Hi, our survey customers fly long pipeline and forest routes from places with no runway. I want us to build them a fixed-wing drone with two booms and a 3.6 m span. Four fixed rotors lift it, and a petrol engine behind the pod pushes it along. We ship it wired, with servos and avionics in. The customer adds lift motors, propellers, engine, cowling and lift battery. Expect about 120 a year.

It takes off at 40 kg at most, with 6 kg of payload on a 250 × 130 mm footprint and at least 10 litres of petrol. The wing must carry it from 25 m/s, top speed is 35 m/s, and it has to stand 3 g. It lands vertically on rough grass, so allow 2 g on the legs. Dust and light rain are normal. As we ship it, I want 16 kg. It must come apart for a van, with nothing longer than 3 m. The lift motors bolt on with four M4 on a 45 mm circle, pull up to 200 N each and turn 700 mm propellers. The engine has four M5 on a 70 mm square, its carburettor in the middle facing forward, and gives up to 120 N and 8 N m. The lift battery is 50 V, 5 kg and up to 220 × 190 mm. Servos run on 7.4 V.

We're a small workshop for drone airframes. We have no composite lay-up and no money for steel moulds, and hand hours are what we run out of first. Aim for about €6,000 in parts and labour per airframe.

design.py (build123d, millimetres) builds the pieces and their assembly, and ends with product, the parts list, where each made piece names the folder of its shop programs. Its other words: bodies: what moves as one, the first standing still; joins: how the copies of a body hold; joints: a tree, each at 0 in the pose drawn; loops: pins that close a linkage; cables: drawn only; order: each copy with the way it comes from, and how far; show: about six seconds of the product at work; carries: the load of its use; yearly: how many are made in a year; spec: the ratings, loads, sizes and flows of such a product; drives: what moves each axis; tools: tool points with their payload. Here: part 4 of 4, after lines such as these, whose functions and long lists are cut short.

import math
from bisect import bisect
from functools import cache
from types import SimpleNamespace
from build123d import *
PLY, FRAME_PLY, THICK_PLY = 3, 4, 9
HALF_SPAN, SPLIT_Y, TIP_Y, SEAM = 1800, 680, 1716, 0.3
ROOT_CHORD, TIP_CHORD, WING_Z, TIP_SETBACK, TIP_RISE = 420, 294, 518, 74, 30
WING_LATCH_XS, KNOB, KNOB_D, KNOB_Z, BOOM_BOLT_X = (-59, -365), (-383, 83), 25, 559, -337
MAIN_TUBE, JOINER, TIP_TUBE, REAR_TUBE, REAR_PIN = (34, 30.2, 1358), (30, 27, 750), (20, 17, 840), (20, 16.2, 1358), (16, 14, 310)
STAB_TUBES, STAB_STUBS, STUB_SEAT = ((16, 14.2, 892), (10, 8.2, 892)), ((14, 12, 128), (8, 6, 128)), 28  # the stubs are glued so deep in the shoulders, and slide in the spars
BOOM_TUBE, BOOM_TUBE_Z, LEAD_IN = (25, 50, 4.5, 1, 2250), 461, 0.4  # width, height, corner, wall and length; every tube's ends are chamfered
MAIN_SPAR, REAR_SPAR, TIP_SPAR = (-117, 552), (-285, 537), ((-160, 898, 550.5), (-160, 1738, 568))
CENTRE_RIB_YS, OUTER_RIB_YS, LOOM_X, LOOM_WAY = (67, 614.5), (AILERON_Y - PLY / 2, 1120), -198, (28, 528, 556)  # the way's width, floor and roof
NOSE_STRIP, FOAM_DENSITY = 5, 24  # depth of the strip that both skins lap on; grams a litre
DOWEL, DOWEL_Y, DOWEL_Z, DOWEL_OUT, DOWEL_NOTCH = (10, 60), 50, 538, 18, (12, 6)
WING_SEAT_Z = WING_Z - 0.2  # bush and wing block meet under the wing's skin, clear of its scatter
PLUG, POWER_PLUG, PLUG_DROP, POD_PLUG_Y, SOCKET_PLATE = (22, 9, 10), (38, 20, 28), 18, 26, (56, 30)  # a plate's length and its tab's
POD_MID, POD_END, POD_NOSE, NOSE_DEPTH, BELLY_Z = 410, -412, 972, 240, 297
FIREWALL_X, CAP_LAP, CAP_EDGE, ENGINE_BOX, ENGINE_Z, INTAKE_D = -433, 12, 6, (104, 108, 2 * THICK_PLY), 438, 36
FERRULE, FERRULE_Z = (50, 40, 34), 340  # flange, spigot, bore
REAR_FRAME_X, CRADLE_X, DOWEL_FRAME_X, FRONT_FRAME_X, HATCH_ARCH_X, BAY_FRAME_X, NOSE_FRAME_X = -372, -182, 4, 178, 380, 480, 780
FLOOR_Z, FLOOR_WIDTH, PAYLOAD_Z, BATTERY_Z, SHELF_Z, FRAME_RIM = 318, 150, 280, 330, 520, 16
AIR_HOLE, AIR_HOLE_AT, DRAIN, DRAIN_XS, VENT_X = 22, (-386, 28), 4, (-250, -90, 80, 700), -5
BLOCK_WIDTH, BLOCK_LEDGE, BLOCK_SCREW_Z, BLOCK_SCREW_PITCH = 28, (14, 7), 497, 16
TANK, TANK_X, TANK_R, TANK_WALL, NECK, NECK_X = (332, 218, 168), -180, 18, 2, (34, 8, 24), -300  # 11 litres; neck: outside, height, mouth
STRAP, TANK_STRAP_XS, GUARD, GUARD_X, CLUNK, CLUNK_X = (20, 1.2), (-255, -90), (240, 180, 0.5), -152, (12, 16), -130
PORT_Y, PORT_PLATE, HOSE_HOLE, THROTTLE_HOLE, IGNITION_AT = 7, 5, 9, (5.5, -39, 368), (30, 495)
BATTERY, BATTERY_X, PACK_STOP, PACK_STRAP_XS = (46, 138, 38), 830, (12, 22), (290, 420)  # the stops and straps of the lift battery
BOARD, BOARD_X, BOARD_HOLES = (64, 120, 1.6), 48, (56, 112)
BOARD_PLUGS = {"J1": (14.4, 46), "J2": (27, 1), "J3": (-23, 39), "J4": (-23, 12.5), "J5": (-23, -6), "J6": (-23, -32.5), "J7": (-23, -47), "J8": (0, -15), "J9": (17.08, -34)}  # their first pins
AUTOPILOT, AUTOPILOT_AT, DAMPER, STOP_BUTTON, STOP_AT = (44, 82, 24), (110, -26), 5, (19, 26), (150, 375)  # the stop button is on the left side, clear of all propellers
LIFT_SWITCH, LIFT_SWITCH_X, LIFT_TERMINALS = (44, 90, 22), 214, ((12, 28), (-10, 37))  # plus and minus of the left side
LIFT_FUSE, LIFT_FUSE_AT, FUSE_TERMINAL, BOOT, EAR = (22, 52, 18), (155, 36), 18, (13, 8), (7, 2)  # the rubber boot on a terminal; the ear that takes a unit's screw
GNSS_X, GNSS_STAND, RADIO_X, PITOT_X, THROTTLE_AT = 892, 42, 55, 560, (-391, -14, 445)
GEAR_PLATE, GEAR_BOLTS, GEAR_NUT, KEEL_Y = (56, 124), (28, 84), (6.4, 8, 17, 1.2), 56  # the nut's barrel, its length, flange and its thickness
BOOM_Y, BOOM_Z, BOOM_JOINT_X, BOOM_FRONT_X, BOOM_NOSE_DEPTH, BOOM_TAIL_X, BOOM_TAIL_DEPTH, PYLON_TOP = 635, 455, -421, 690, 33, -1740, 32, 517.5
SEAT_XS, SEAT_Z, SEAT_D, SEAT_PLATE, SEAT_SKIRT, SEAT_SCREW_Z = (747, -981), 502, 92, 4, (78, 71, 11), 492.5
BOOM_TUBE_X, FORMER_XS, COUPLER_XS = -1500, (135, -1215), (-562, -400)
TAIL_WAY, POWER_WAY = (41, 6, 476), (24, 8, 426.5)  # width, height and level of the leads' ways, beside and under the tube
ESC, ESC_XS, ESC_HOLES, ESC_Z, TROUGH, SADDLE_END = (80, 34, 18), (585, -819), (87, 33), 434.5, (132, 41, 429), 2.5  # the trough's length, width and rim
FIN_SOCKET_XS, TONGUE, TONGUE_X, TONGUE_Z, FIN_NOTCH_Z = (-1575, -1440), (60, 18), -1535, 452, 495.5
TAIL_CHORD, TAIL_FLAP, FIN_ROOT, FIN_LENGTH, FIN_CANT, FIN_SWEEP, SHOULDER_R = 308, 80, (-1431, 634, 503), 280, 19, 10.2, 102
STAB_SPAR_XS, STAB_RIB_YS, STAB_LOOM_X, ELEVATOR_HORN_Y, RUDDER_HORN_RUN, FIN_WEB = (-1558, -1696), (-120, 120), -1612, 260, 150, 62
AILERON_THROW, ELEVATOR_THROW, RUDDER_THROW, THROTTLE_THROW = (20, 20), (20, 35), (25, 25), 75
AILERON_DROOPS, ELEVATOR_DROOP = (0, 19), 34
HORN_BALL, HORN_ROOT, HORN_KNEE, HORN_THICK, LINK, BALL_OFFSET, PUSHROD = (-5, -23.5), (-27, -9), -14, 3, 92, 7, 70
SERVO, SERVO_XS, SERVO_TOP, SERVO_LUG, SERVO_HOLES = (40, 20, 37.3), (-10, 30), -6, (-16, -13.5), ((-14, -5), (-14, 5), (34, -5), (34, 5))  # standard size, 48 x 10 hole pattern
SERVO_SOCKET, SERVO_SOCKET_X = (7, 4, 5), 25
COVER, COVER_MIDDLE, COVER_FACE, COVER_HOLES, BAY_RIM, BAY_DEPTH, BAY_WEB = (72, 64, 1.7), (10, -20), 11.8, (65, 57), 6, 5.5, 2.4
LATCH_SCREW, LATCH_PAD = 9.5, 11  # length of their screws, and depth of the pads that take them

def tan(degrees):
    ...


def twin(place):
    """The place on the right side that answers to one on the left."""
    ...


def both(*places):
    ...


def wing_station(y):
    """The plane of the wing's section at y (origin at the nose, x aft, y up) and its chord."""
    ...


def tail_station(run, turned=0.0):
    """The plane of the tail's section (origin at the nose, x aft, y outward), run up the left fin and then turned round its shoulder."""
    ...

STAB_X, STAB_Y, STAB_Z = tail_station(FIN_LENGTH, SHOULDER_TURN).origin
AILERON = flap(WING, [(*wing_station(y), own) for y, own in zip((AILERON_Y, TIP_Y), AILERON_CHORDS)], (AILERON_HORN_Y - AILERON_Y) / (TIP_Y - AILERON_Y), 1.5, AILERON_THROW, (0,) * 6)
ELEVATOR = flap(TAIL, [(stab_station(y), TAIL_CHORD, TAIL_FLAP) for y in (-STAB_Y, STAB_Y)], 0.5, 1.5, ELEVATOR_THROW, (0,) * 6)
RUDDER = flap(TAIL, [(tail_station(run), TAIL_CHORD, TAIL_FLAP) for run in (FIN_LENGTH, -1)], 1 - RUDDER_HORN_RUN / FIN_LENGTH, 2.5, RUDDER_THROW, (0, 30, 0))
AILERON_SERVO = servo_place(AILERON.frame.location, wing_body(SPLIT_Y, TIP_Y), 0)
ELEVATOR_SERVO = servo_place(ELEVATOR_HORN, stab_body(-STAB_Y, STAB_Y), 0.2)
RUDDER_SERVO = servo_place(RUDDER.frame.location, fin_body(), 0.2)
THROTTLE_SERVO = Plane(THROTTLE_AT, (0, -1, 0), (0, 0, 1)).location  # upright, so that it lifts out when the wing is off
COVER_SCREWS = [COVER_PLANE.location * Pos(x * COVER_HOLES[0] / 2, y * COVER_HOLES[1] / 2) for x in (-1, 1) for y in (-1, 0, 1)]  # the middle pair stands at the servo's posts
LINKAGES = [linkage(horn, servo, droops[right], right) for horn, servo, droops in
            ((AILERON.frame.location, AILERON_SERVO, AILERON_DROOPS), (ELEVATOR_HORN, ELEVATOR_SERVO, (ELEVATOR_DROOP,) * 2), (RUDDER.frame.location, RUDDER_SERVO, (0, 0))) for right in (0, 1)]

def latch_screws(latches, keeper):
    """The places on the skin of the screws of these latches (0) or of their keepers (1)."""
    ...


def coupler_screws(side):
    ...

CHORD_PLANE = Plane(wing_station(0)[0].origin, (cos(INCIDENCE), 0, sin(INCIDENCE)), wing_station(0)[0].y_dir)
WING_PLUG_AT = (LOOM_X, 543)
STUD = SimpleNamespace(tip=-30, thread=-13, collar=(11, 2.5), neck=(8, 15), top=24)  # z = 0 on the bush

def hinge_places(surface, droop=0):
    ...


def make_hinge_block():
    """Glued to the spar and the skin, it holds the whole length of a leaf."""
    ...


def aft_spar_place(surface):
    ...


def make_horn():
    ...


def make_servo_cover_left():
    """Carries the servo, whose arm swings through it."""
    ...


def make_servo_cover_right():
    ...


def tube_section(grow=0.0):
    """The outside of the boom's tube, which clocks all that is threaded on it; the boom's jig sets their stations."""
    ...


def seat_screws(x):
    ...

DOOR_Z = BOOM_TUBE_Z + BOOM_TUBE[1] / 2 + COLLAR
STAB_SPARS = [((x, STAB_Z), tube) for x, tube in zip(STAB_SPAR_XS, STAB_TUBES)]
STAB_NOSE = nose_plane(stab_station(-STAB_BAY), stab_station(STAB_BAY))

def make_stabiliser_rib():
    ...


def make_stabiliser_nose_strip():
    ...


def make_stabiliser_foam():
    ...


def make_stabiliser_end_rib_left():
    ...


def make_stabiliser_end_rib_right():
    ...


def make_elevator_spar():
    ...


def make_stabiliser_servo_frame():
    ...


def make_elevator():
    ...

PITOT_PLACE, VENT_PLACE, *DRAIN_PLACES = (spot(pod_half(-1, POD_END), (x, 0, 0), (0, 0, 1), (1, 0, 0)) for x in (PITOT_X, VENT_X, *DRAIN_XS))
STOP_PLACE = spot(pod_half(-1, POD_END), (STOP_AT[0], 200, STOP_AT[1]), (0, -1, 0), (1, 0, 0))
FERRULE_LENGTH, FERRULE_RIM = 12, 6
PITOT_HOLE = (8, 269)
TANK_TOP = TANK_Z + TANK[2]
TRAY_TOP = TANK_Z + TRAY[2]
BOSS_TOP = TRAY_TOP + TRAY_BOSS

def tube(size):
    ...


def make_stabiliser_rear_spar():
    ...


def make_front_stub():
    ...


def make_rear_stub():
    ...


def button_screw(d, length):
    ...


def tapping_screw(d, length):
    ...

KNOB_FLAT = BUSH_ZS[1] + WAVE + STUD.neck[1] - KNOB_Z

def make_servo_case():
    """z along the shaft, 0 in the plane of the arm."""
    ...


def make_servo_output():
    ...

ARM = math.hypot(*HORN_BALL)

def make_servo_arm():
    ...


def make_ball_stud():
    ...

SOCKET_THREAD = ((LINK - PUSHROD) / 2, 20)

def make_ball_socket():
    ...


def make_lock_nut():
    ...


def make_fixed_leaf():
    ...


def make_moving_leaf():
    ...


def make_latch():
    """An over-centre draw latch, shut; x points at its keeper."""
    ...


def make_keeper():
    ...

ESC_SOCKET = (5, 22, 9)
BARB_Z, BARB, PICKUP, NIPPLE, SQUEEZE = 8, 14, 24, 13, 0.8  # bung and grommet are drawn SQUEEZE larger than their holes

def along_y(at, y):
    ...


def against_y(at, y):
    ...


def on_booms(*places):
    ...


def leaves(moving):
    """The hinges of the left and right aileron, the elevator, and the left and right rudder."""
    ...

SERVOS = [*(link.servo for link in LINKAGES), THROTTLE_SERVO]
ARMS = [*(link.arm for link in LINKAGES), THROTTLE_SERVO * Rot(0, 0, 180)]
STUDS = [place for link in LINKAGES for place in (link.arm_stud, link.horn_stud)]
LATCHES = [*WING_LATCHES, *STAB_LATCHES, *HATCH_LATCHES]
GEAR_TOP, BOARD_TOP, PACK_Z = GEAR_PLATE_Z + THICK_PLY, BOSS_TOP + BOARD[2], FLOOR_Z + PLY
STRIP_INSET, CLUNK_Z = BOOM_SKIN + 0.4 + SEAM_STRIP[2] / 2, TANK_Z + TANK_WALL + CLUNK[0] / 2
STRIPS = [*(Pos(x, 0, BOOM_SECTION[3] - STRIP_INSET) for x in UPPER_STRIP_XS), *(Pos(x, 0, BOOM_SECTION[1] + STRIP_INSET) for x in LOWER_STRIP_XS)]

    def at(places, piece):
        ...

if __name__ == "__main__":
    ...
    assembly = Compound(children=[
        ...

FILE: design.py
        along_y(STAB_SPARS[1][0], -STAB_TUBES[1][2] / 2) * make_stabiliser_rear_spar(),  # Stabiliser rear spar-1
        *at(both(against_y(STAB_SPARS[0][0], STAB_Y + STUB_SEAT)), make_front_stub()),  # Front stub
        *at(both(against_y(STAB_SPARS[1][0], STAB_Y + STUB_SEAT)), make_rear_stub()),  # Rear stub
        *at([Pos(0, y, 0) for y in STAB_RIB_YS], make_stabiliser_rib()),  # Stabiliser rib
        STAB_NOSE.location * make_stabiliser_nose_strip(),  # Stabiliser nose strip-1
        Location() * make_stabiliser_foam(),  # Stabiliser foam-1
        Location() * make_stabiliser_end_rib_left(),  # Stabiliser end rib left-1
        Location() * make_stabiliser_end_rib_right(),  # Stabiliser end rib right-1
        aft_spar_place(ELEVATOR) * make_elevator_spar(),  # Elevator spar-1
        *at([Location(), Pos(0, -2 * (ELEVATOR_HORN_Y + COVER_MIDDLE[1]), 0)], make_stabiliser_servo_frame()),  # Stabiliser servo frame
        ELEVATOR.frame.location * Rot(0, -ELEVATOR_DROOP, 0) * make_elevator(),  # Elevator-1

        *at([*both(*hinge_places(AILERON)), *hinge_places(ELEVATOR)], make_hinge_block()),  # Hinge block
        *at(leaves(False), make_fixed_leaf()),  # Fixed leaf
        *at(leaves(True), make_moving_leaf()),  # Moving leaf
        *at([link.horn for link in LINKAGES], make_horn()),  # Horn
        *at(SERVOS[0:6:2], make_servo_cover_left()),  # Servo cover left
        *at(SERVOS[1:6:2], make_servo_cover_right()),  # Servo cover right
        *at([place for servo in SERVOS[0:6:2] for side in (lambda p: p, twin) for place in (side(servo * screw_at) for screw_at in COVER_SCREWS)], tapping_screw(2.2, 6.5)),  # Cover screw
        *at(SERVOS, make_servo_case()),  # Servo case
        *at([servo * Pos(x, y, SERVO_LUG[1]) for servo in SERVOS for x, y in SERVO_HOLES], tapping_screw(2.9, 9.5)),  # Servo screw
        *at(ARMS, make_servo_output()),  # Servo output
        *at(ARMS, make_servo_arm()),  # Servo arm
        *at([arm * Pos(0, 0, HORN_THICK / 2) for arm in ARMS], button_screw(3, 6)),  # Arm screw
        *at(STUDS, make_ball_stud()),  # Ball stud
        *at(STUDS, make_ball_socket()),  # Ball socket
        *at([stud * Pos(SOCKET_THREAD[1], 0, BALL_OFFSET) * Rot(0, 90, 0) for stud in STUDS], make_lock_nut()),  # Lock nut
        *at([link.rod for link in LINKAGES], tube((3, 0, -PUSHROD))),  # Pushrod
        *at(both(*(pair[0] for pair in LATCHES)), make_latch()),  # Latch
        *at(both(*(pair[1] for pair in LATCHES)), make_keeper()),  # Keeper
        *at(both(*(place * Pos(0, 0, 1) for pair in LATCHES for keeper in (0, 1) for place in latch_screws([pair], keeper))), tapping_screw(2.2, LATCH_SCREW)),  # Latch screw
    ])


# ---------------------------------------------------------------- the product

def one(name, *numbers):
    return [f"{name}-{k}" for k in numbers or (1,)]


def run(name, count, batch=0):
    """The copies of a piece in one batch of count: those of a side, a servo or a latch."""
    return one(name, *range(batch * count + 1, (batch + 1) * count + 1))


def hand(name, right):
    return f"{name} {('left', 'right')[right]}-1"


def glue(first, *others):
    return [[first, other, "glue"] for other in others]


def put(copies, way=None, travel=60):
    step = {"put": [copies] if isinstance(copies, str) else copies}
    return {**step, "from": list(way), "travel": travel} if way else step


def group(name, *steps_of):
    return {"group": name, "steps": list(steps_of)}


def seen(way, right):
    way = Vector(way)
    return [way.X, -way.Y if right else way.Y, way.Z]


UP, DOWN, FORE, AFT, LEFT, RIGHT = (0, 0, 1), (0, 0, -1), (1, 0, 0), (-1, 0, 0), (0, 1, 0), (0, -1, 0)
SIDES = ("left", "right")
PAINT, BLACK = "#dde1e9 paint", "black plastic"

MADE = {
    ("ABS", PAINT): "Belly, Deck, Hatch, Firewall cap, Centre upper skin, Centre lower skin, Outer upper skin *, Outer lower skin *, Front boom shell *, Tail boom shell *, Stabiliser upper skin, Stabiliser lower skin",
    ("ABS", "white plastic"): "Seam strip",
    ("PC", "clear"): "Tank guard",
    ("PA12", PAINT): "Wing tip *, Boom nose, Rear pedestal, Controller saddle, Fin *, Shoulder *, Servo cover *",
    ("PA12", "grey plastic"): "Latch pad *, Keeper pad *, Throttle mount, Avionics tray, Centre end rib *, Root rib *, Dowel rib, Bush wedge, Wing servo frame *, Coupler, Fin socket, Stabiliser end rib *, Stabiliser servo frame, "
                              "Hinge block, Receiver stand",
    ("cedar", PAINT): "Aileron *, Elevator, Rudder *",
    ("cedar", "cedar"): "Centre nose strip, Outer nose strip *, Stabiliser nose strip",
    ("plywood", "plywood"): "Firewall plate, Engine pad, Rear frame, Tank cradle, Dowel frame, Front frame, Bay frame, Nose frame, Main floor, Payload floor, Battery shelf, Upper shelf, Hatch arch, Hatch former, Gear plate, Rear keel, Front keel, "
                            "Longeron, Engine bearer, Battery floor, Battery keel, Payload keel, Wing socket plate, Boom socket plate, Centre rib, Aileron rib, Joiner rib, Aileron spar, Boom former, Stabiliser rib, Elevator spar",
    ("aluminium 7075-T6", "aluminium"): "Wing block, Front hardpoint, Rear hardpoint, Front clamp, Rear clamp",
    ("aluminium 6061-T6", "aluminium"): "Ferrule, Bush, Motor seat, Horn, Port plate",
    ("aluminium 7075-T6", "black paint"): "Landing bow",
    ("stainless steel 303", "stainless steel"): "Knob stud",
    ("stainless steel 304", "stainless steel"): "Heat shield",
    ("HDPE", "white plastic"): "Tank",
    ("foam", "black foam"): "Damper pad, Wing seal",
    ("FR4", "green"): "Servo board",
}
# Bolts that are undone for transport have wave washers; every other metal thread, the knobs' too, is set with thread-locker.
STANDARD = {"Hatch pin": "ISO2338 5x20", "Gear bolt": "ISO7380 M5x20", "Spring washer": "DIN137 M6", "Block washer": "ISO7089 M4", "Block screw": "ISO4762 M4x12", "Board screw": "TAPPING 2.9x9.5", "Fuse screw": "TAPPING 2.9x9.5",
            "Lift switch screw": "ISO7380 M3x10", "Lift switch nut": "ISO4032 M3", "Lug bolt": "ISO4762 M6x20", "Boom bolt": "ISO4762 M6x25", "Seat screw": "ISO7380 M3x8", "Coupler screw": "TAPPING 3.5x9.5",
            "Controller screw": "TAPPING 2.9x9.5", "Cover screw": "TAPPING 2.2x6.5", "Servo screw": "TAPPING 2.9x9.5", "Arm screw": "ISO7380 M3x6", "Lock nut": "ISO4032 M3", "Pushrod": f"ROD M3x{PUSHROD}", "Latch screw": f"TAPPING 2.2x{LATCH_SCREW}"}


def thread(male, d, start, end):
    return {"male": male, "d": d, "pitch": {3: 0.5, 4: 0.7, 5: 0.8, 6: 1}[d], "from": list(start), "to": list(end)}


def unit(name, finish, grams, *threads, **more):
    return {"bought": name, "finish": finish, "grams": grams, **({"threads": list(threads)} if threads else {}), **more}


def carbon(name, area, length):
    return unit(name, BLACK, round(area * length * 1.55e-3), material="carbon fibre")


def round_carbon(size):
    outside, bore, length = size
    return carbon(f"roll-wrapped carbon fibre tube {outside} x {bore} x {length}", math.pi / 4 * (outside ** 2 - bore ** 2), length)


def poured(litres):
    return unit(f"two-part polyurethane resin, which rises to {litres} litres of rigid foam at {FOAM_DENSITY} kg/m3", "#e8d9a0 plastic", round(litres * FOAM_DENSITY), material="polyurethane resin")


SERVO_NAME, BALL_LINK, HINGE, DRAW_LATCH = "digital servo 40 x 20 with keyed lead socket, 7.4 V 3 A, 3.5 N m, steel gears 300:1, two ball bearings, magnetic encoder", "ball link M3", "pinned nylon hinge 16 x 26", "stainless draw latch with keeper, 40 mm"
WING_CONNECTOR, BOOM_CONNECTOR = (f"latching pair of keyed power and signal connectors, 2 x 180 A and {pins} x 10 A" for pins in (10, 6))

TEE_NUT = unit("four-prong tee nut M5", "zinc steel", 3, thread(False, 5, (0, 0, GEAR_NUT[3]), (0, 0, -GEAR_NUT[1])))
PORT_THREAD = thread(True, 6, (0, 0, -FERRULE_LENGTH), (0, 0, PORT_PLATE - FERRULE_LENGTH))
UNITS = {
    "Main spar": round_carbon(MAIN_TUBE), "Rear spar": round_carbon(REAR_TUBE), "Joiner": round_carbon(JOINER), "Rear pin": round_carbon(REAR_PIN), "Tip spar": round_carbon(TIP_TUBE),
    "Stabiliser front spar": round_carbon(STAB_TUBES[0]), "Stabiliser rear spar": round_carbon(STAB_TUBES[1]), "Front stub": round_carbon(STAB_STUBS[0]), "Rear stub": round_carbon(STAB_STUBS[1]),
    "Boom tube": carbon("rectangular carbon fibre tube {0} x {1} x {3}, {4} long".format(*BOOM_TUBE), tube_section().area - tube_section(-BOOM_TUBE[3]).area, BOOM_TUBE[-1]),
    "Wing dowel": carbon("carbon fibre rod {} x {}".format(*DOWEL), math.pi / 4 * DOWEL[0] ** 2, DOWEL[1]),
    "Centre foam": poured(15.5), "Outer foam left": poured(9.4), "Outer foam right": poured(9.4), "Stabiliser foam": poured(3.6),
    "Knob": unit("ball knob DIN 319, 25 mm, M6", "#d81e2c plastic", 10, thread(False, 6, (0, 0, KNOB_FLAT), (0, 0, KNOB_FLAT + 11))),
    "Servo case": unit(SERVO_NAME, "#8a1a1a paint", 72), "Servo output": unit(SERVO_NAME, "steel", 6, thread(False, 3, (0, 0, 0), (0, 0, -7))),
    "Servo arm": unit("aluminium arm 25T, 24 mm, M3", "aluminium", 3, thread(False, 3, (ARM, 0, HORN_THICK / 2), (ARM, 0, -HORN_THICK / 2))),
    "Ball stud": unit(BALL_LINK, "steel", 1.2, thread(True, 3, (0, 0, HORN_THICK / 2), (0, 0, -HORN_THICK / 2 - 0.5))),
    "Ball socket": unit(BALL_LINK, BLACK, 0.6, thread(False, 3, (SOCKET_THREAD[1], 0, BALL_OFFSET), (SOCKET_THREAD[0] - 2, 0, BALL_OFFSET))),
    "Fixed leaf": unit(HINGE, "white plastic", 0.5, material="PA6"), "Moving leaf": unit(HINGE, "white plastic", 0.4, material="PA6"),
    "Latch": unit(DRAW_LATCH, "stainless steel", 5), "Keeper": unit(DRAW_LATCH, "stainless steel", 2),
    "Plug": unit("keyed 6-pin plug, 15 A", "green plastic", 2), "Socket": unit("keyed 6-pin socket, 15 A", "green plastic", 2),
    "Ignition socket": unit("keyed 3-pin socket for the ignition, 15 A", "green plastic", 2),
    "Boom plug": unit(BOOM_CONNECTOR, BLACK, 20), "Boom socket": unit(BOOM_CONNECTOR, BLACK, 24), "Wing plug": unit(WING_CONNECTOR, BLACK, 20), "Wing socket": unit(WING_CONNECTOR, BLACK, 24),
    "Gear nut": TEE_NUT, "Engine nut": TEE_NUT,
    "Motor controller": unit("sealed brushless motor controller 12S 50 V 80 A, with keyed 90 A sockets for supply and motor", "aluminium", 105),
    "Lift switch": unit("solid-state battery switch 60 V 400 A peak, with battery socket, pre-charge, current and voltage sensor and 5 V 3 A regulator", "red paint", 160),
    "Lift fuse": unit("bolt-in fuse 58 V 150 A, slow, in a sealed holder", BLACK, 36),
    "Battery": unit("lithium-polymer battery 2S 7.4 V 10 Ah with protection and thermistor", "blue plastic", 480),
    "Autopilot": unit("autopilot 5 V 2.5 W with two supply inputs, gyros, accelerometers, barometer and 14 outputs", "orange plastic", 80),
    "Satellite receiver": unit("satellite receiver with compass 5 V 0.5 W", BLACK, 35), "Radio": unit("command and telemetry radio 5 V 1 W", BLACK, 30),
    "Switch": unit("sealed latching stop button 19 mm, IP67, two gold contacts", "red plastic", 18), "Pitot": unit("pitot probe with airspeed sensor 5 V 0.1 W", "aluminium", 22),
    "Tank strap": unit("hook-and-loop strap 20 x 900", "black fabric", 12, material="fabric"), "Battery strap": unit("hook-and-loop strap 20 x 220", "black fabric", 4, material="fabric"),
    "Load strap": unit("hook-and-loop strap 20 x 630", "black fabric", 8, material="fabric"), "Firewall felt": unit("ceramic fibre felt 19 mm, 96 kg/m3, cut to shape", "white fabric", 60),
    "Tank stopper": unit("expanding fuel tank bung 24 mm with pickup, filler and float vent valve", "black rubber", 30, material="rubber NBR"), "Grommet": unit("two-hole grommet 34 mm", "#4a4238 rubber", 7, material="rubber NBR"),
    "Clunk": unit("fuel tank clunk 12 mm with sintered filter, 3 mm barb", "brass", 9), "Vent nipple": unit("fuel vent nipple, 3 mm barb", "brass", 3),
    "Hose grommet": unit("grommet 6 x 9 x 4", "black rubber", 0.5, material="rubber NBR"),
    "Feed nipple": unit("fuel nipple with M6 stem, 3 mm barbs", "brass", 7, PORT_THREAD), "Filler valve": unit("self-sealing petrol filler valve with M6 stem, 3 mm barb", "brass", 7, PORT_THREAD),
}
PLANNED_THREADS = {"Knob stud": [thread(True, 6, (0, 0, STUD.thread), (0, 0, STUD.tip)), thread(True, 6, (0, 0, STUD.neck[1]), (0, 0, STUD.top))],
                   "Wing block": [thread(False, 6, (KNOB[0], 0, WING_SEAT_Z), (KNOB[0], 0, WING_SEAT_Z - BLOCK_LEDGE[0]))]}

pieces = {}
for (material, finish), names in MADE.items():
    for name in (name.replace("*", side) for name in names.split(", ") for side in (SIDES if "*" in name else ("",))):
        pieces[name] = {"folder": name.lower().replace(" ", "_"), "material": material, "finish": finish, **({"threads": PLANNED_THREADS[name]} if name in PLANNED_THREADS else {})}
pieces |= {name: {"bought": size} for name, size in STANDARD.items()} | UNITS
pieces["Seat screw"]["finish"] = "stainless steel"

# Control surfaces with their linkages (counted from 0) and hinges (counted from 1)
CONTROLS = {"left aileron": ("Aileron left-1", AILERON, AILERON_DROOPS[0], (0,), range(1, 7)), "right aileron": ("Aileron right-1", AILERON, AILERON_DROOPS[1], (1,), range(7, 13)),
            "elevator": ("Elevator-1", ELEVATOR, ELEVATOR_DROOP, (2, 3), range(13, 19)),
            "left rudder": ("Rudder left-1", RUDDER, 0, (4,), range(19, 22)), "right rudder": ("Rudder right-1", RUDDER, 0, (5,), range(22, 25))}
SERVO_DRIVE = {"rated": 1.2, "peak": 3.5, "speed": 400}


def hinge(name, on, place, **more):
    return {"name": name, "type": "hinge", "on": on, "moves": name, "at": list(place.position), "axis": list(Plane(place).z_dir), **more}


def servo_shaft(k):
    return [f"Servo output-{k + 1}", f"Servo arm-{k + 1}", f"Arm screw-{k + 1}"]


def cover(k):
    return f"Servo cover {SIDES[k % 2]}-{k // 2 + 1}"


bodies, joints, loops, drives, joins = {"airframe": []}, [], [], [], []
for name, (copy, surface, droop, links, hinges) in CONTROLS.items():
    bodies[name] = [copy, *one("Moving leaf", *hinges), *(f"Horn-{k + 1}" for k in links), *(f"Ball stud-{2 * k + 2}" for k in links)]
    joints += [hinge(name, "airframe", LINKAGES[links[0]].horn * Rot(-90, 0, 0), range=[droop - surface.throw[1], droop + surface.throw[0]])]
    drives += [{"joint": name, "by": [f"Servo case-{links[0] + 1}", f"Servo output-{links[0] + 1}"], **SERVO_DRIVE}]
    joins += glue(copy, *one("Moving leaf", *hinges), *(f"Horn-{k + 1}" for k in links))
    for k in links:
        link, label = LINKAGES[k], name if len(links) == 1 else f"{SIDES[k % 2]} {name}"
        bodies[f"{label} servo"] = [*servo_shaft(k), f"Ball stud-{2 * k + 1}"]
        bodies[f"{label} pushrod"] = [f"Pushrod-{k + 1}", *run("Ball socket", 2, k), *run("Lock nut", 2, k)]
        joints += [hinge(f"{label} servo", "airframe", link.servo), hinge(f"{label} pushrod", f"{label} servo", link.arm_stud * Pos(0, 0, BALL_OFFSET))]
        loops += [{"between": [f"{label} pushrod", name], "at": list((link.horn_stud * Pos(0, 0, BALL_OFFSET)).position), "axis": list(Plane(link.servo).z_dir)}]
bodies["throttle"] = servo_shaft(6)
joints += [hinge("throttle", "airframe", THROTTLE_SERVO, range=[-THROTTLE_THROW / 2, THROTTLE_THROW / 2])]
drives += [{"joint": "throttle", "by": ["Servo case-7", "Servo output-7"], **SERVO_DRIVE}]

RINGS, U_FRAMES = ["Rear frame-1", "Dowel frame-1", "Front frame-1"], ["Tank cradle-1", "Bay frame-1", "Nose frame-1"]
STAB_SKINS, CENTRE_SKINS = ([f"{foil} {skin} skin-1" for skin in ("upper", "lower")] for foil in ("Stabiliser", "Centre"))
joins += [
    *glue("Belly-1", "Deck-1", "Firewall cap-1", *RINGS, *U_FRAMES, "Battery shelf-1", *run("Gear plate", 2), "Latch pad left-1", "Latch pad right-1", "Pitot-1", "Vent nipple-1", "Switch-1"),
    *glue("Deck-1", "Firewall cap-1", *RINGS), *glue("Hatch-1", "Hatch arch-1", "Hatch former-1", "Keeper pad left-1", "Keeper pad right-1"), *glue("Hatch former-1", *run("Hatch pin", 2)),
    *(join for longeron in run("Longeron", 2) for join in glue(longeron, "Belly-1", "Deck-1", "Firewall plate-1", *RINGS, *U_FRAMES)),
    *glue("Firewall plate-1", "Firewall cap-1", "Engine pad-2", "Ferrule-1", *run("Engine bearer", 2), *run("Engine nut", 4)), *glue("Engine pad-1", "Engine pad-2", "Firewall cap-1"),
    *glue("Firewall felt-1", "Firewall cap-1", "Heat shield-1"), *glue("Heat shield-1", "Firewall cap-1"),
    *glue("Rear frame-1", *run("Engine bearer", 2), "Throttle mount-1", "Ignition socket-1", "Wing seal-1"), *glue("Ferrule-1", "Port plate-1"), ["Grommet-1", "Ferrule-1", "press"],
    ["Tank stopper-1", "Tank-1", "press"],  # a screw swells the bung in the mouth
    *(join for k in (0, 1) for join in glue(f"Gear plate-{k + 1}", *run("Gear nut", 4, k), RINGS[2 * k])),
    *(join for web in run("Rear keel", 2) for join in glue(web, "Belly-1", "Main floor-1", "Gear plate-1", "Rear frame-1", "Tank cradle-1")),
    *(join for web in run("Front keel", 2) for join in glue(web, "Belly-1", "Main floor-1", "Gear plate-2", *RINGS[1:])),
    *(join for web in run("Battery keel", 2) for join in glue(web, "Belly-1", "Battery floor-1", "Front frame-1", "Bay frame-1")),
    *(join for web in run("Payload keel", 2) for join in glue(web, "Belly-1", "Payload floor-1", *U_FRAMES[1:])),
    *glue("Main floor-1", *RINGS, "Tank cradle-1", "Avionics tray-1", "Battery floor-1"), *glue("Payload floor-1", *U_FRAMES[1:]), *glue("Battery shelf-1", "Nose frame-1", "Receiver stand-1"),
    *glue("Upper shelf-1", *RINGS[1:], "Radio-1"), *glue("Damper pad-1", "Avionics tray-1", "Autopilot-1"), *glue("Receiver stand-1", "Satellite receiver-1"),  # receiver, radio and autopilot lie on double-sided tape
    *([strap_copy, held, "tie"] for strap_copy in run("Tank strap", 2) for held in ("Tank-1", "Main floor-1")), ["Tank guard-1", "Tank-1", "rests"],
    *(["Battery strap-1", held, "tie"] for held in ("Battery-1", "Battery shelf-1")),  # the straps close by hook and loop
    *([strap_copy, held, "tie"] for k, held in enumerate(("Battery floor-1", "Payload floor-1")) for strap_copy in run("Load strap", 2, k)),
    *glue(*CENTRE_SKINS), *glue("Centre foam-1", *CENTRE_SKINS, "Main spar-1", "Rear spar-1"), *glue("Wing socket plate-1", CENTRE_SKINS[1], *run("Wing socket", 2)),
    *glue(*STAB_SKINS), *glue("Stabiliser foam-1", *STAB_SKINS, "Stabiliser front spar-1", "Stabiliser rear spar-1"), *glue("Stabiliser nose strip-1", *STAB_SKINS, *run("Stabiliser rib", 2)),
    *(join for part in (*STAB_SKINS, "Stabiliser front spar-1", "Stabiliser rear spar-1") for join in glue(part, *run("Stabiliser rib", 2), "Stabiliser end rib left-1", "Stabiliser end rib right-1")),
    *glue("Elevator spar-1", *STAB_SKINS, *run("Stabiliser rib", 2)), *(join for frame in run("Stabiliser servo frame", 2) for join in glue(frame, *STAB_SKINS)),
]
for name, spar, skin in (("left aileron", "Aileron spar-1", "Outer upper skin left-1"), ("right aileron", "Aileron spar-2", "Outer upper skin right-1"), ("elevator", "Elevator spar-1", STAB_SKINS[0])):
    for k in CONTROLS[name][4]:
        joins += glue(f"Hinge block-{k}", spar, skin, f"Fixed leaf-{k}") + glue(spar, f"Fixed leaf-{k}")


def seam_strips(right, front):
    """The strips of one boom's front shells, or of its tail shells."""
    return [copy for copy, place in zip(run("Seam strip", len(STRIPS), right), STRIPS) if (place.position.X > BOOM_JOINT_X) == front]


for right, side in enumerate(SIDES):
    own = lambda name: f"{name}-{right + 1}"
    centre_ribs = [*run("Centre rib", 2, right), hand("Centre end rib", right)]
    outer_ribs = [hand("Root rib", right), own("Aileron rib"), own("Joiner rib"), hand("Wing tip", right)]
    formers, saddles = run("Boom former", 2, right), run("Controller saddle", 2, right)
    for skin in ("upper", "lower"):
        joins += glue(f"Centre {skin} skin-1", *centre_ribs, own("Dowel rib"), own("Bush wedge"), own("Centre nose strip"))
        joins += glue(hand(f"Outer {skin} skin", right), *outer_ribs, own("Aileron spar"), *(hand(name, right) for name in ("Outer nose strip", "Outer foam", "Wing servo frame")))
    for half in SIDES:
        joins += glue(own(f"Front boom shell {half}"), formers[0], saddles[0], own("Boom nose"), own("Coupler"), *seam_strips(right, True))
        joins += glue(own(f"Tail boom shell {half}"), formers[1], saddles[1], own("Rear pedestal"), own("Fin socket"), *seam_strips(right, False))
    joins += [
        *glue("Main spar-1", *centre_ribs, own("Dowel rib"), own("Front hardpoint")), *glue("Rear spar-1", *centre_ribs, own("Rear hardpoint")), *glue(own("Centre nose strip"), *centre_ribs[:2]),
        *glue(own("Dowel rib"), own("Wing dowel")), *glue(own("Bush wedge"), own("Bush"), centre_ribs[0]), *glue(CENTRE_SKINS[1], own("Boom socket plate"), own("Rear hardpoint")),
        *glue("Wing socket plate-1", centre_ribs[0]), *glue(own("Boom socket plate"), own("Boom socket"), centre_ribs[1]),
        *glue(centre_ribs[-1], run("Socket", 2, right)[0]), *glue(outer_ribs[0], run("Plug", 2, right)[0]), *glue(hand("Stabiliser end rib", right), run("Plug", 2, right)[1]),
        *glue(hand("Shoulder", right), run("Socket", 2, right)[1], own("Front stub"), own("Rear stub")),
        *glue(own("Joiner"), *outer_ribs[:3]), *glue(own("Rear pin"), *outer_ribs[:2]), *glue(own("Tip spar"), *outer_ribs[1:]), *glue(hand("Outer foam", right), own("Joiner"), own("Tip spar")),
        *glue(own("Aileron spar"), own("Joiner rib")), *glue(hand("Outer nose strip", right), *outer_ribs[1:3]), *glue(hand("Outer lower skin", right), hand("Outer upper skin", right)),
        *glue(own("Boom tube"), *formers, *saddles, *map(own, ("Boom nose", "Rear pedestal", "Coupler", "Front clamp", "Rear clamp", "Fin socket"))),
        *glue(own("Front boom shell left"), own("Front boom shell right")), *glue(own("Tail boom shell left"), own("Tail boom shell right")),
        *glue(hand("Fin", right), own("Fin socket"), hand("Shoulder", right), *one("Fixed leaf", *CONTROLS[f"{side} rudder"][4])),
    ]


def servo_steps(k, mount):
    """A servo is screwed to its mount; an arm that passes through a cover goes on first."""
    shaft, inward = Plane(SERVOS[k]).z_dir, Plane(SERVOS[k]).y_dir * (1 if k % 2 else -1)
    arm, covered = [put(f"Servo arm-{k + 1}", shaft, 12), put(f"Arm screw-{k + 1}", shaft, 12)], k < len(LINKAGES)
    return [group(f"servo {k + 1}", put([f"Servo case-{k + 1}", f"Servo output-{k + 1}"]), *(arm if covered else ())),
            group(f"servo unit {k + 1}", put(mount), put(f"@servo {k + 1}", inward, 50), put(run("Servo screw", 4, k), shaft, 30), *(() if covered else arm))], -inward


def control_steps(name):
    """A control surface is hinged on; then come its servos and their pushrods."""
    copy, _, droop, links, hinges = CONTROLS[name]
    frame, neutral = (Plane(LINKAGES[links[0]].horn * Rot(0, angle, 0)) for angle in (0, droop))
    order_of = [group(f"{name} with hinges", put(copy), *(put([f"Fixed leaf-{k}", f"Moving leaf-{k}"], frame.x_dir, 20) for k in hinges), *(put(f"Horn-{k + 1}", -frame.z_dir, 20) for k in links)),
                {"put": [f"@{name} with hinges"], "path": [list(neutral.x_dir * -16), list(neutral.z_dir * 40)]}]
    for k in links:
        unit_steps, outward = servo_steps(k, cover(k))
        way = Plane(LINKAGES[k].horn_stud).x_dir
        ends = [[f"Ball stud-{n}", f"Ball socket-{n}"] for n in (2 * k + 1, 2 * k + 2)]
        order_of += [*unit_steps, put(f"@servo unit {k + 1}", outward, 40), put(run("Cover screw", len(COVER_SCREWS), k), outward, 12),
                     group(f"pushrod {k + 1}", put(f"Pushrod-{k + 1}"), *(step for end, n, sign in zip(ends, (1, 2), (1, -1)) for step in (put(f"Lock nut-{2 * k + n}", way * sign, 15), put(end, way * sign, 15)))), put(f"@pushrod {k + 1}", Plane(SERVOS[k]).z_dir, 8)]
    return order_of


def latch_steps(*numbers):
    order_of = []
    for right in (0, 1):
        for k in numbers:
            n, ways = k + len(LATCHES) * right, [seen(Plane(place).z_dir, right) for place in LATCHES[k]]
            order_of += [put([f"Latch-{n + 1}", f"Keeper-{n + 1}"], ways[0], 15), *(put(run("Latch screw", 2, 2 * n + keeper), ways[keeper], 15) for keeper in (0, 1))]
    return order_of


def pour(copy):
    return {"put": [copy], "in_place": "poured"}


def spar_with_blocks(name, spar, forward):
    return group(f"{name} spar", put(spar), put(one("Hinge block", *CONTROLS[name][4]), forward, 20))


def outer_wing_steps(right):
    own, side, out, normal = lambda name: f"{name}-{right + 1}", SIDES[right], seen(LEFT, right), seen(OUTER_CHORD_NORMAL, right)
    spar_way, forward = seen((Vector(TIP_SPAR[1]) - Vector(TIP_SPAR[0])).normalized(), right), Vector(seen(AILERON.frame.x_dir, right))
    return [spar_with_blocks(f"{side} aileron", own("Aileron spar"), forward),
            group(f"{side} wing frame", put(own("Joiner")), put(hand("Root rib", right), out, 480), put(own("Aileron rib"), out, 240), put(own("Joiner rib"), out, 30), put(own("Rear pin"), seen(RIGHT, right), 330),
                  put(own("Tip spar"), spar_way, 250), put(f"@{side} aileron spar", -forward, 120), put(hand("Outer nose strip", right), FORE, 120),
                  put(hand("Wing tip", right), spar_way, 50), put(run("Plug", 2, right)[0], seen(RIGHT, right), 20)),
            group(f"{side} wing", put(hand("Outer lower skin", right)), put(hand("Wing servo frame", right), normal), put(f"@{side} wing frame", normal, 80), put(hand("Outer upper skin", right), normal, 80),
                  pour(hand("Outer foam", right)), *control_steps(f"{side} aileron"))]


def boom_steps(right):
    own, side, inboard = lambda name: f"{name}-{right + 1}", SIDES[right], seen(RIGHT, right)
    formers, saddles, seat_places = run("Boom former", 2, right), run("Controller saddle", 2, right), on_booms(*(place for x in SEAT_XS for place in seat_screws(x)))
    shell_places = on_booms(*coupler_screws(1), *coupler_screws(-1))
    fin_way = seen((tail_station(FIN_LENGTH).origin - tail_station(0).origin).normalized(), right)
    return [*(group(f"{side} {length} shell", put(own(f"{length} boom shell left")), put(seam_strips(right, length == "Front"), RIGHT, 20)) for length in ("Front", "Tail")),
            group(f"{side} boom", put(own("Boom tube")), put(own("Coupler"), AFT, 1150), put(saddles[1], AFT, 800), put(own("Rear pedestal"), AFT, 600), put(formers[1], AFT, 350), put(own("Fin socket"), AFT, 80),
                  put(own("Rear clamp"), FORE, 1120), put(own("Front clamp"), FORE, 850), put(formers[0], FORE, 640), put(saddles[0], FORE, 260), put(own("Boom nose"), FORE, 100),
                  *(step for length in ("Front", "Tail") for step in (put(f"@{side} {length} shell", LEFT), put(own(f"{length} boom shell right"), RIGHT))),
                  *(put(f"Coupler screw-{k + 1}", Plane(shell_places[k]).z_dir, 15) for k in range(6 * right, 6 * right + 6)),
                  put(run("Motor controller", 2, right), DOWN), put(run("Controller screw", 8, right), DOWN, 30),
                  put(run("Motor seat", 2, right), UP, 30), *(put(f"Seat screw-{k + 1}", Plane(seat_places[k]).z_dir, 15) for k in range(8 * right, 8 * right + 8)),
                  put(hand("Fin", right), UP, 80), put(hand("Shoulder", right), fin_way, 30), put([run("Socket", 2, right)[1], own("Front stub"), own("Rear stub")], inboard, 40), *control_steps(f"{side} rudder"))]


CHORD_NORMAL = CHORD_PLANE.z_dir
OUTER_CHORD_NORMAL = CHORD_PLANE.x_dir.cross(wing_station(TIP_Y)[0].origin - wing_station(SPLIT_Y)[0].origin).normalized()
throttle_steps, _ = servo_steps(6, "Throttle mount-1")
order = [
    *throttle_steps,
    group("firewall", put("Firewall cap-1"), put("Engine pad-1", FORE), put("Engine pad-2", FORE), put("Firewall plate-1", FORE), put(run("Engine nut", 4), FORE), put("Ferrule-1", AFT),
          put("Port plate-1", FORE), put("Grommet-1", AFT), put("Feed nipple-1", FORE), put("Filler valve-1", FORE), put("Firewall felt-1", AFT), put("Heat shield-1", AFT)),
    group("rear bulkhead", put("Rear frame-1"), put(run("Hose grommet", 2), FORE), put(run("Wing block", 2), AFT), put(run("Block washer", 4), FORE), put(run("Block screw", 4), FORE), put("@servo unit 7", AFT), put([*run("Engine bearer", 2), "Ignition socket-1"], AFT)),
    group("avionics", put("Avionics tray-1"), put(["Servo board-1", *run("Lift fuse", 2), "Damper pad-1"], UP), put([*run("Board screw", 4), *run("Fuse screw", 4)], UP), put("Autopilot-1", UP)),
    group("tank", put("Tank-1"), {"put": ["Clunk-1"], "path": [[0, 0, 10], [NECK_X - CLUNK_X - CLUNK[1] / 2, 0, 0], [0, 0, 190]]}, put("Tank stopper-1", UP, 190), put("Tank guard-1", UP)),
    group("battery bay", put("Battery floor-1"), put("Lift switch-1", UP), put(run("Lift switch screw", 2), UP), put(run("Lift switch nut", 2), DOWN, 20), put(run("Battery keel", 2), DOWN), {"put": run("Load strap", 2), "in_place": "wound"}),
    group("nose frames", put("Nose frame-1"), put("Payload floor-1", AFT), put(run("Payload keel", 2), DOWN), put("Bay frame-1", AFT), put("Battery shelf-1", FORE), put(["Battery-1", "Receiver stand-1"], UP, 90),
          put("Satellite receiver-1", UP), {"put": ["Battery strap-1", *run("Load strap", 2, 1)], "in_place": "wound"}),
    group("pod frame", put("Main floor-1"), put("Tank cradle-1", DOWN, 120), put("@rear bulkhead", AFT), put("Dowel frame-1", FORE, 200), put("@avionics", UP, 250), put("Front frame-1", FORE), put("Upper shelf-1", UP),
          put([*run("Rear keel", 2), *run("Front keel", 2)], DOWN, 30), put("Radio-1", UP), put("@tank", UP, 260), {"put": run("Tank strap", 2), "in_place": "wound"},
          put("@battery bay", FORE), put("@nose frames", FORE), put("Longeron-1", LEFT), put("Longeron-2", RIGHT)),
    group("hatch", put("Hatch-1"), put(["Hatch arch-1", "Hatch former-1"], DOWN, 180), put(run("Hatch pin", 2), AFT, 30), put("Keeper pad left-1", RIGHT, 20), put("Keeper pad right-1", LEFT, 20)),
    put("Belly-1"), put(run("Gear plate", 2), UP, 130), put(run("Gear nut", 8), UP, 130), put(run("Landing bow", 2), DOWN), put(run("Gear bolt", 8), DOWN),
    put("Latch pad left-1", RIGHT, 20), put("Latch pad right-1", LEFT, 20), put("Pitot-1", Plane(PITOT_PLACE).z_dir, 30), put("Vent nipple-1", DOWN, 30),
    put("@pod frame", UP, 180), put("Switch-1", Plane(STOP_PLACE).z_dir, 50), put("@firewall", AFT, 80), put("Deck-1", UP, 180), put("Wing seal-1", UP),
    {"put": ["@hatch"], "path": [[16, 0, 0], [0, 0, 60]]}, *latch_steps(4),
    group("centre frame", put("Main spar-1"), *(put(f"Dowel rib-{right + 1}", seen(LEFT, right), 660) for right in (0, 1)),
          *(put(rib, seen(LEFT, right), 630) for right in (0, 1) for rib in run("Centre rib", 2, right)), put("Rear spar-1", LEFT, 1400), put(run("Centre nose strip", 2), FORE),
          *(put(copies, seen(LEFT, right), 90) for right in (0, 1) for copies in ([f"Front hardpoint-{right + 1}", f"Rear hardpoint-{right + 1}"], hand("Centre end rib", right), run("Socket", 2, right)[0], f"Bush wedge-{right + 1}"))),
    # The plugs hang on the leads of the pod and the booms, and are latched in by hand just before these are bolted on; they stand in one step with their sockets
    group("centre wing", put("Centre lower skin-1"), put(["Wing socket plate-1", *run("Boom socket plate", 2)], UP), *(put([f"{place} socket-{k}", f"{place} plug-{k}"], UP) for place in ("Wing", "Boom") for k in (1, 2)),
          put("@centre frame", CHORD_NORMAL, 80), put("Centre upper skin-1", CHORD_NORMAL, 80), pour("Centre foam-1"), put(run("Bush", 2), UP), put(run("Wing dowel", 2), FORE)),
    {"put": ["@centre wing"], "path": [[-90, 0, 0], [0, 0, 80]]}, put(run("Spring washer", 2), UP),
    *(step for k in (1, 2) for step in (group(f"thumb screw {k}", put(f"Knob stud-{k}"), put(f"Knob-{k}", UP, 20)), put(f"@thumb screw {k}", UP))),
    *boom_steps(0), *boom_steps(1),
    spar_with_blocks("elevator", "Elevator spar-1", ELEVATOR.frame.x_dir),
    group("stabiliser frame", put("Stabiliser front spar-1"), *(put(rib, LEFT, 800) for rib in run("Stabiliser rib", 2)), put("Stabiliser rear spar-1", LEFT, 960),
          *(put(copy, seen(LEFT, right), 70) for right in (0, 1) for copy in (hand("Stabiliser end rib", right), run("Plug", 2, right)[1])), put("@elevator spar", AFT, 30), put("Stabiliser nose strip-1", FORE, 20)),
    group("stabiliser", put("Stabiliser lower skin-1"), put(run("Stabiliser servo frame", 2), UP, 30), put("@stabiliser frame", UP, 40), put("Stabiliser upper skin-1", UP, 40), pour("Stabiliser foam-1"), *control_steps("elevator")),
    group("booms and tail", put("@stabiliser"), put("@left boom", LEFT, 120), put("@right boom", RIGHT, 120), *latch_steps(2, 3)),
    put("@booms and tail", DOWN), put(run("Spring washer", 2, 1), UP), put(run("Boom bolt", 2), UP), *(put(copy, seen(LEFT, right)) for right in (0, 1) for copy in (f"Spring washer-{right + 5}", f"Lug bolt-{right + 1}")),
    *(step for right in (0, 1) for step in (*outer_wing_steps(right), put(f"@{SIDES[right]} wing", seen(LEFT, right), 380))), *latch_steps(0, 1),
]


def cable(d, colour, *corners, right=False):
    """A lead along corners, which it rounds at a little over three diameters."""
    corners = [Vector(seen(corner, right)) for corner in corners]
    runs = [b - a for a, b in zip(corners, corners[1:])]
    through = [(corners[0], runs[0])]
    for corner, before, after in zip(corners[1:], runs, runs[1:]):
        reach = min(max(3.4 * d * tan(before.get_angle(after) / 2), 8), 0.98 * before.length - (through[-1][0] - corner + before).length, 0.98 * after.length)
        through += [(corner - before.normalized() * reach, before), (corner + after.normalized() * reach, after)]
    return {"d": d, "finish": f"{colour} rubber", "through": [["airframe", list(point), list(way.normalized())] for point, way in (*through, (corners[-1], runs[-1]))]}


def from_board(plug, along, z):
    """Up from the middle of a plug on the servo board."""
    x, y = BOARD_PLUGS[plug]
    return [(BOARD_X + x + along[0], y + along[1], height) for height in (BOARD_TOP, z)]


def from_lift_switch(x, y, z, boot=BOOT[1]):
    return [(LIFT_SWITCH_X + x, y, height) for height in (PACK_Z + LIFT_SWITCH[2] + boot, z)]


def from_fuse(y, z):
    return [(LIFT_FUSE_AT[0], LIFT_FUSE_AT[1] + y, height) for height in (BOSS_TOP + LIFT_FUSE[2] + BOOT[1], z)]


def from_autopilot(x, y, z):
    return [(AUTOPILOT_AT[0] + x, AUTOPILOT_AT[1] + y, height) for height in (TRAY_TOP + DAMPER + AUTOPILOT[2], z)]


def in_frame(place, *points):
    return [Plane(place).from_local_coords(point) for point in points]


def on_boom(*points):
    return [(x, BOOM_Y + y, z) for x, y, z in points]


MAINS, FEED, LOOM, LEAD, SIGNAL, HOSE = 8, 6.5, 6, 4, 2.5, 5.8  # 16 mm2 to a boom, 10 mm2 to a controller
OVER_TANK, PLUG_Z, BUNG_Z, SERVO_PLUG = TANK_TOP + 9, WING_Z - PLUG_DROP / 2, TANK_TOP + NECK[1] + BARB_Z, (SERVO_SOCKET_X, 0, SERVO_TOP - SERVO[2] - SERVO_SOCKET[2])


def servo_bight(servo):
    """Past the servo and back into its socket, so that it can be lifted out and unplugged."""
    return in_frame(servo, (53, -2, 30), (53, -2, -100), (SERVO_SOCKET_X, -1, -100), SERVO_PLUG)


def side_cables(right):
    """From the pod to one wing, boom and side of the tail."""
    plugs, near, far = ("J6", "J7") if right else ("J4", "J3"), POD_PLUG_Y + POWER_PLUG[0] / 2, BOOM_Y - POWER_PLUG[1] / 2
    on_left = lambda points: [(x, abs(y), z) for x, y, z in points]
    sources = [(LOOM, "grey", on_left(from_board(plugs[0], (0, 10), 400)), 25, 22, 41, (5, 541.5)), (LEAD, "orange", on_left(from_board(plugs[1], (0, 4), 400)), 25, 31, 35, (-5, 541.5)),
               (MAINS, "black", from_lift_switch(*LIFT_TERMINALS[1], 430), 100, 40, 27, (-5, 533)), (MAINS, "red", from_fuse(FUSE_TERMINAL, 440), 80, 52, 17, (5, 533))]
    left = [(MAINS, "red", *from_lift_switch(*LIFT_TERMINALS[0], 390), *from_fuse(-FUSE_TERMINAL, 390)[::-1])]
    for d, colour, start, x, lane, pole, (dx, z) in sources:
        wide, turn = 123 - pole, LOOM_X + pole - 76  # a bight over the tank is slack for lifting the wing
        left += [(d, colour, *start, (x, lane, OVER_TANK), (-15, lane, OVER_TANK), (-110, wide, OVER_TANK + 3), (turn, wide, PLUG_Z), (turn, pole, PLUG_Z), (LOOM_X - POWER_PLUG[1] / 2, pole, PLUG_Z))]
        end = [(LOOM_X + dx, far, z)] if d > LEAD else [(LOOM_X + dx, 90, z), (LOOM_X + dx, 150, 551), (LOOM_X, 644, 551), *((LOOM_X, SPLIT_Y - y, WING_PLUG_AT[1]) for y in (18, PLUG[2]))]
        left += [(d, colour, (LOOM_X + dx, near, z), *end)]
    coil = in_frame(AILERON_SERVO, *((x, y, z) for x, y, z in ((SERVO_SOCKET_X, -9, -110), (SERVO_SOCKET_X, -11, -68), (-5, -9, -68), (-5, -4, -98), (SERVO_SOCKET_X, -1, -98), SERVO_PLUG)))
    left += [(LEAD, "orange", *((LOOM_X, SPLIT_Y + SEAM + y, WING_PLUG_AT[1]) for y in (PLUG[2], 30)), *coil),
             (LEAD, "orange", *((STAB_LOOM_X, STAB_Y - SEAM - y, STAB_Z) for y in (PLUG[2], 50)), *servo_bight(ELEVATOR_SERVO))]
    for way, x in zip((1, -1), ESC_XS):
        face, socket, low = LOOM_X + way * POWER_PLUG[0] / 2, x - way * (ESC[0] / 2 + ESC_SOCKET[0]), POWER_WAY[2]
        for d, colour, y, z, drop, side, lane in ((FEED, "red", 5, 505, 44, 19.5, 7.5), (FEED, "black", -5, 505, 44, -19.5, -7.5), (SIGNAL, "white", 0, 513, 62, 16, 0)):  # loose beside the tube, as slack for the plug
            left += [(d, colour, *on_boom((face, y, z), (face + way * (drop - 26), y, z), (face + way * (drop - 4), side, 487), (face + way * drop, side, 440), (face + way * (drop + 26), lane, low), (socket, lane, low)))]
    to_tail = lambda y, x: on_boom((LOOM_X - POWER_PLUG[0] / 2, 6 * y, 513), (-290, 7 * y, 513), (BOOM_BOLT_X + 20, 19 * y, 492), (BOOM_BOLT_X - 20, 19 * y, 484), (BOOM_JOINT_X + 20, 17.5 * y, TAIL_WAY[2]), (FORMER_XS[1] - 30, 17.5 * y, TAIL_WAY[2]),
                                   (FORMER_XS[1] - 80, 14.5 * y, 485.5), (FORMER_XS[1] - 120, 10 * y, 489), (FIN_SOCKET_XS[1] + 30, 3 * y, DOOR_Z + 3), (x, 3 * y, DOOR_Z + 3), (x, 0, 520))
    in_tail = lambda u, *where: tail_station(*where).from_local_coords((u, 0))
    left += [(LEAD, "orange", *to_tail(-1, TONGUE_X + 14), in_tail(82, 50), *servo_bight(RUDDER_SERVO)),
             (LEAD, "orange", *to_tail(1, TONGUE_X - 14), in_tail(150, 55), in_tail(185, 115), in_tail(185, 225), *(in_tail(u, FIN_LENGTH, turned) for u, turned in ((160, 0), (135, 20), (125, 40))),
              *((STAB_LOOM_X, STAB_Y + y, STAB_Z - drop) for y, drop in ((26, 1), (PLUG[2], 0))))]
    return [cable(*lead, right=right) for lead in left]


# Rails:
#   7.4 V, 22 A at stall: the 2S battery in the nose, by the servo board's 25 A fuse and its transistor, then by a fuse for each 10 A plug.
#     Ailerons: J3, J7, orange leads by the wing plugs. Rudders and elevator: J4, J6, grey looms to the boom plugs, then orange leads up the fins. Throttle and the ignition's socket: J5.
#     Each servo has its driver and encoder inside; servos, controllers and the ignition's cut-out take their signals from the autopilot by J8.
#   5 V, 0.85 A: the board's converter by J9, which also gives the 2S battery's voltage, and as a second source the lift switch's regulator, which also gives the lift battery's voltage and current.
#     The autopilot feeds and reads the satellite receiver, the radio and the pitot.
#   50 V, 110 A in hover and 320 A peak: the lift battery, when it is fitted, by the 400 A lift switch and a slow 150 A fuse a side; red and black by the 180 A wing and boom plugs,
#     on to two 80 A controllers a boom (white: their signals). A motor's lead is threaded down through its seat and plugs into the far end of its controller.
#   Stop: the button on the pod's left side closes two contacts. One turns the board's transistor off (servos and ignition), the other the lift switch (rotors); a broken lead stops nothing in flight.
# Fuel: the clunk's line to the bung, hoses on to the feed nipple and the filler valve, and the vent over the tank's front and out under the belly; their clips are left out
BATTERY_FACE, GNSS_Z, BULKHEAD_GAP_X = BATTERY_X - BATTERY[0] / 2, BATTERY_Z + FRAME_PLY + GNSS_STAND + 5, TANK_X - TANK[0] / 2 - 3.5

cables = [
    *(cable(4.5, colour, (BATTERY_FACE, 50, z), (770, 50, z), (740, 135, z), (330, 135, z + 24), (220, 84, z + 42), (130, 76, z + 42), *from_board("J1", (pole, 0), z + 42)[::-1]) for colour, z, pole in (("red", 356, 7.2), ("black", 362, 0))),
    cable(3, "white", *in_frame(STOP_PLACE, (-4, 0, -STOP_BUTTON[1]), (-4, 0, -50)), (100, 40, 374), *from_board("J2", (0, -1.25), 374)[::-1]),
    cable(3, "white", *in_frame(STOP_PLACE, (4, 0, -STOP_BUTTON[1]), (4, 0, -50)), (186, 64, 372), (186, 22, 368), *from_lift_switch(-16, 8, 368, 0)[::-1]),
    cable(3, "red", *from_board("J9", (2.5, 0), 372), *from_autopilot(-12, -8, 372)[::-1]),
    cable(LEAD, "red", *from_lift_switch(-16, -8, 372, 0), *from_autopilot(12, 22, 372)[::-1]),
    cable(LOOM, "grey", *from_board("J8", (0, 15), 382), *from_autopilot(-12, 14, 382)[::-1]),
    cable(LEAD, "black", *from_autopilot(12, -26, 384), (170, -74, 384), (240, -84, 384), (330, -135, 384), (740, -135, 374), (770, -90, 372), (GNSS_X, -80, GNSS_Z), (GNSS_X, -25, GNSS_Z)),
    cable(LEAD, "black", *from_autopilot(-12, -26, 400), (RADIO_X, -66, 460), (RADIO_X, -66, SHELF_Z + 9), (RADIO_X, -27, SHELF_Z + 9)),
    cable(LEAD, "black", *from_autopilot(12, -35, 374), (170, -80, 374), (240, -90, 370), (330, -125, 340), (440, -84, 295), (505, -84, 295), *((PITOT_X, y, z) for y, z in ((-90, 275), (-64, PITOT_HOLE[1]), (-44, PITOT_HOLE[1]))),
          *in_frame(PITOT_PLACE, (0, 20, -9), (0, 4, -9))),
    cable(LEAD, "orange", *from_board("J5", (0, 0), OVER_TANK - 3), (-240, -6, OVER_TANK - 3), *((x, THROTTLE_HOLE[1], OVER_TANK - 3) for x in (-280, BULKHEAD_GAP_X)),
          *((x, *THROTTLE_HOLE[1:]) for x in (BULKHEAD_GAP_X, THROTTLE_AT[0])), *in_frame(THROTTLE_SERVO, SERVO_PLUG)),
    cable(3, "blue", *from_board("J5", (0, 12), IGNITION_AT[1]), (-240, 6, IGNITION_AT[1]), (-280, *IGNITION_AT), (REAR_FRAME_X + FRAME_PLY, *IGNITION_AT)),
    *(cable(HOSE, "yellow", (NECK_X - BARB, y, BUNG_Z), (BULKHEAD_GAP_X, y, BUNG_Z), (BULKHEAD_GAP_X, y, FERRULE_Z), (FIREWALL_X + 40, y, FERRULE_Z)) for y in (-PORT_Y, PORT_Y)),
    cable(HOSE, "yellow", (NECK_X + BARB, 0, BUNG_Z), (VENT_X, 0, BUNG_Z), (VENT_X, 0, BELLY_Z + NIPPLE)),
    cable(5, "yellow", (NECK_X, -PORT_Y, TANK_TOP + NECK[1] - PICKUP), (NECK_X, -PORT_Y, 400), (NECK_X + 60, 0, CLUNK_Z), (CLUNK_X, 0, CLUNK_Z)),
    *side_cables(False), *side_cables(True),
]

LEVEL = {"left aileron": AILERON_DROOPS[0], "right aileron": AILERON_DROOPS[1], "elevator": ELEVATOR_DROOP, "left rudder": 0, "right rudder": 0, "throttle": 0}


def stick(roll=0, pitch=0, yaw=0, throttle=0, seconds=0.7):
    """One move of the pre-flight check, in degrees from neutral."""
    moves = zip(LEVEL.items(), (-roll, roll, pitch, -yaw, yaw, throttle))
    return {"move": {name: neutral + angle for (name, neutral), angle in moves}, "seconds": seconds}


product = {
    "name": "Twin-boom hybrid VTOL airframe, 3.6 m span",
    "yearly": 120,
    "pieces": pieces, "bodies": bodies, "joins": joins, "joints": joints, "loops": loops, "drives": drives, "cables": cables, "order": order,
    "tools": [{"on": "Payload floor-1", "at": [(BAY_FRAME_X + NOSE_FRAME_X) / 2, 0, PAYLOAD_Z + PLY], "payload_kg": 6}],
    "show": [stick(), stick(roll=20), stick(roll=-20), stick(pitch=20), stick(pitch=-20), stick(yaw=25, throttle=-37), stick(yaw=-25, throttle=37), stick(roll=12, pitch=10, yaw=15), stick()],
    "carries": [{"on": ["Payload floor-1"], "newtons": 60}, {"on": ["Tank-1"], "newtons": 80}, {"on": ["Battery floor-1"], "newtons": 50}],
    "spec": {"grams": 16000, "size": [None, 2 * HALF_SPAN, None], "volts": 7.4,
             "flows": [{"of": "petrol", "in": [CLUNK_X + CLUNK[1] - 1, 0, CLUNK_Z], "out": [FIREWALL_X - FERRULE_RIM + 1, -PORT_Y, FERRULE_Z], "bore": 2.5}]},
}
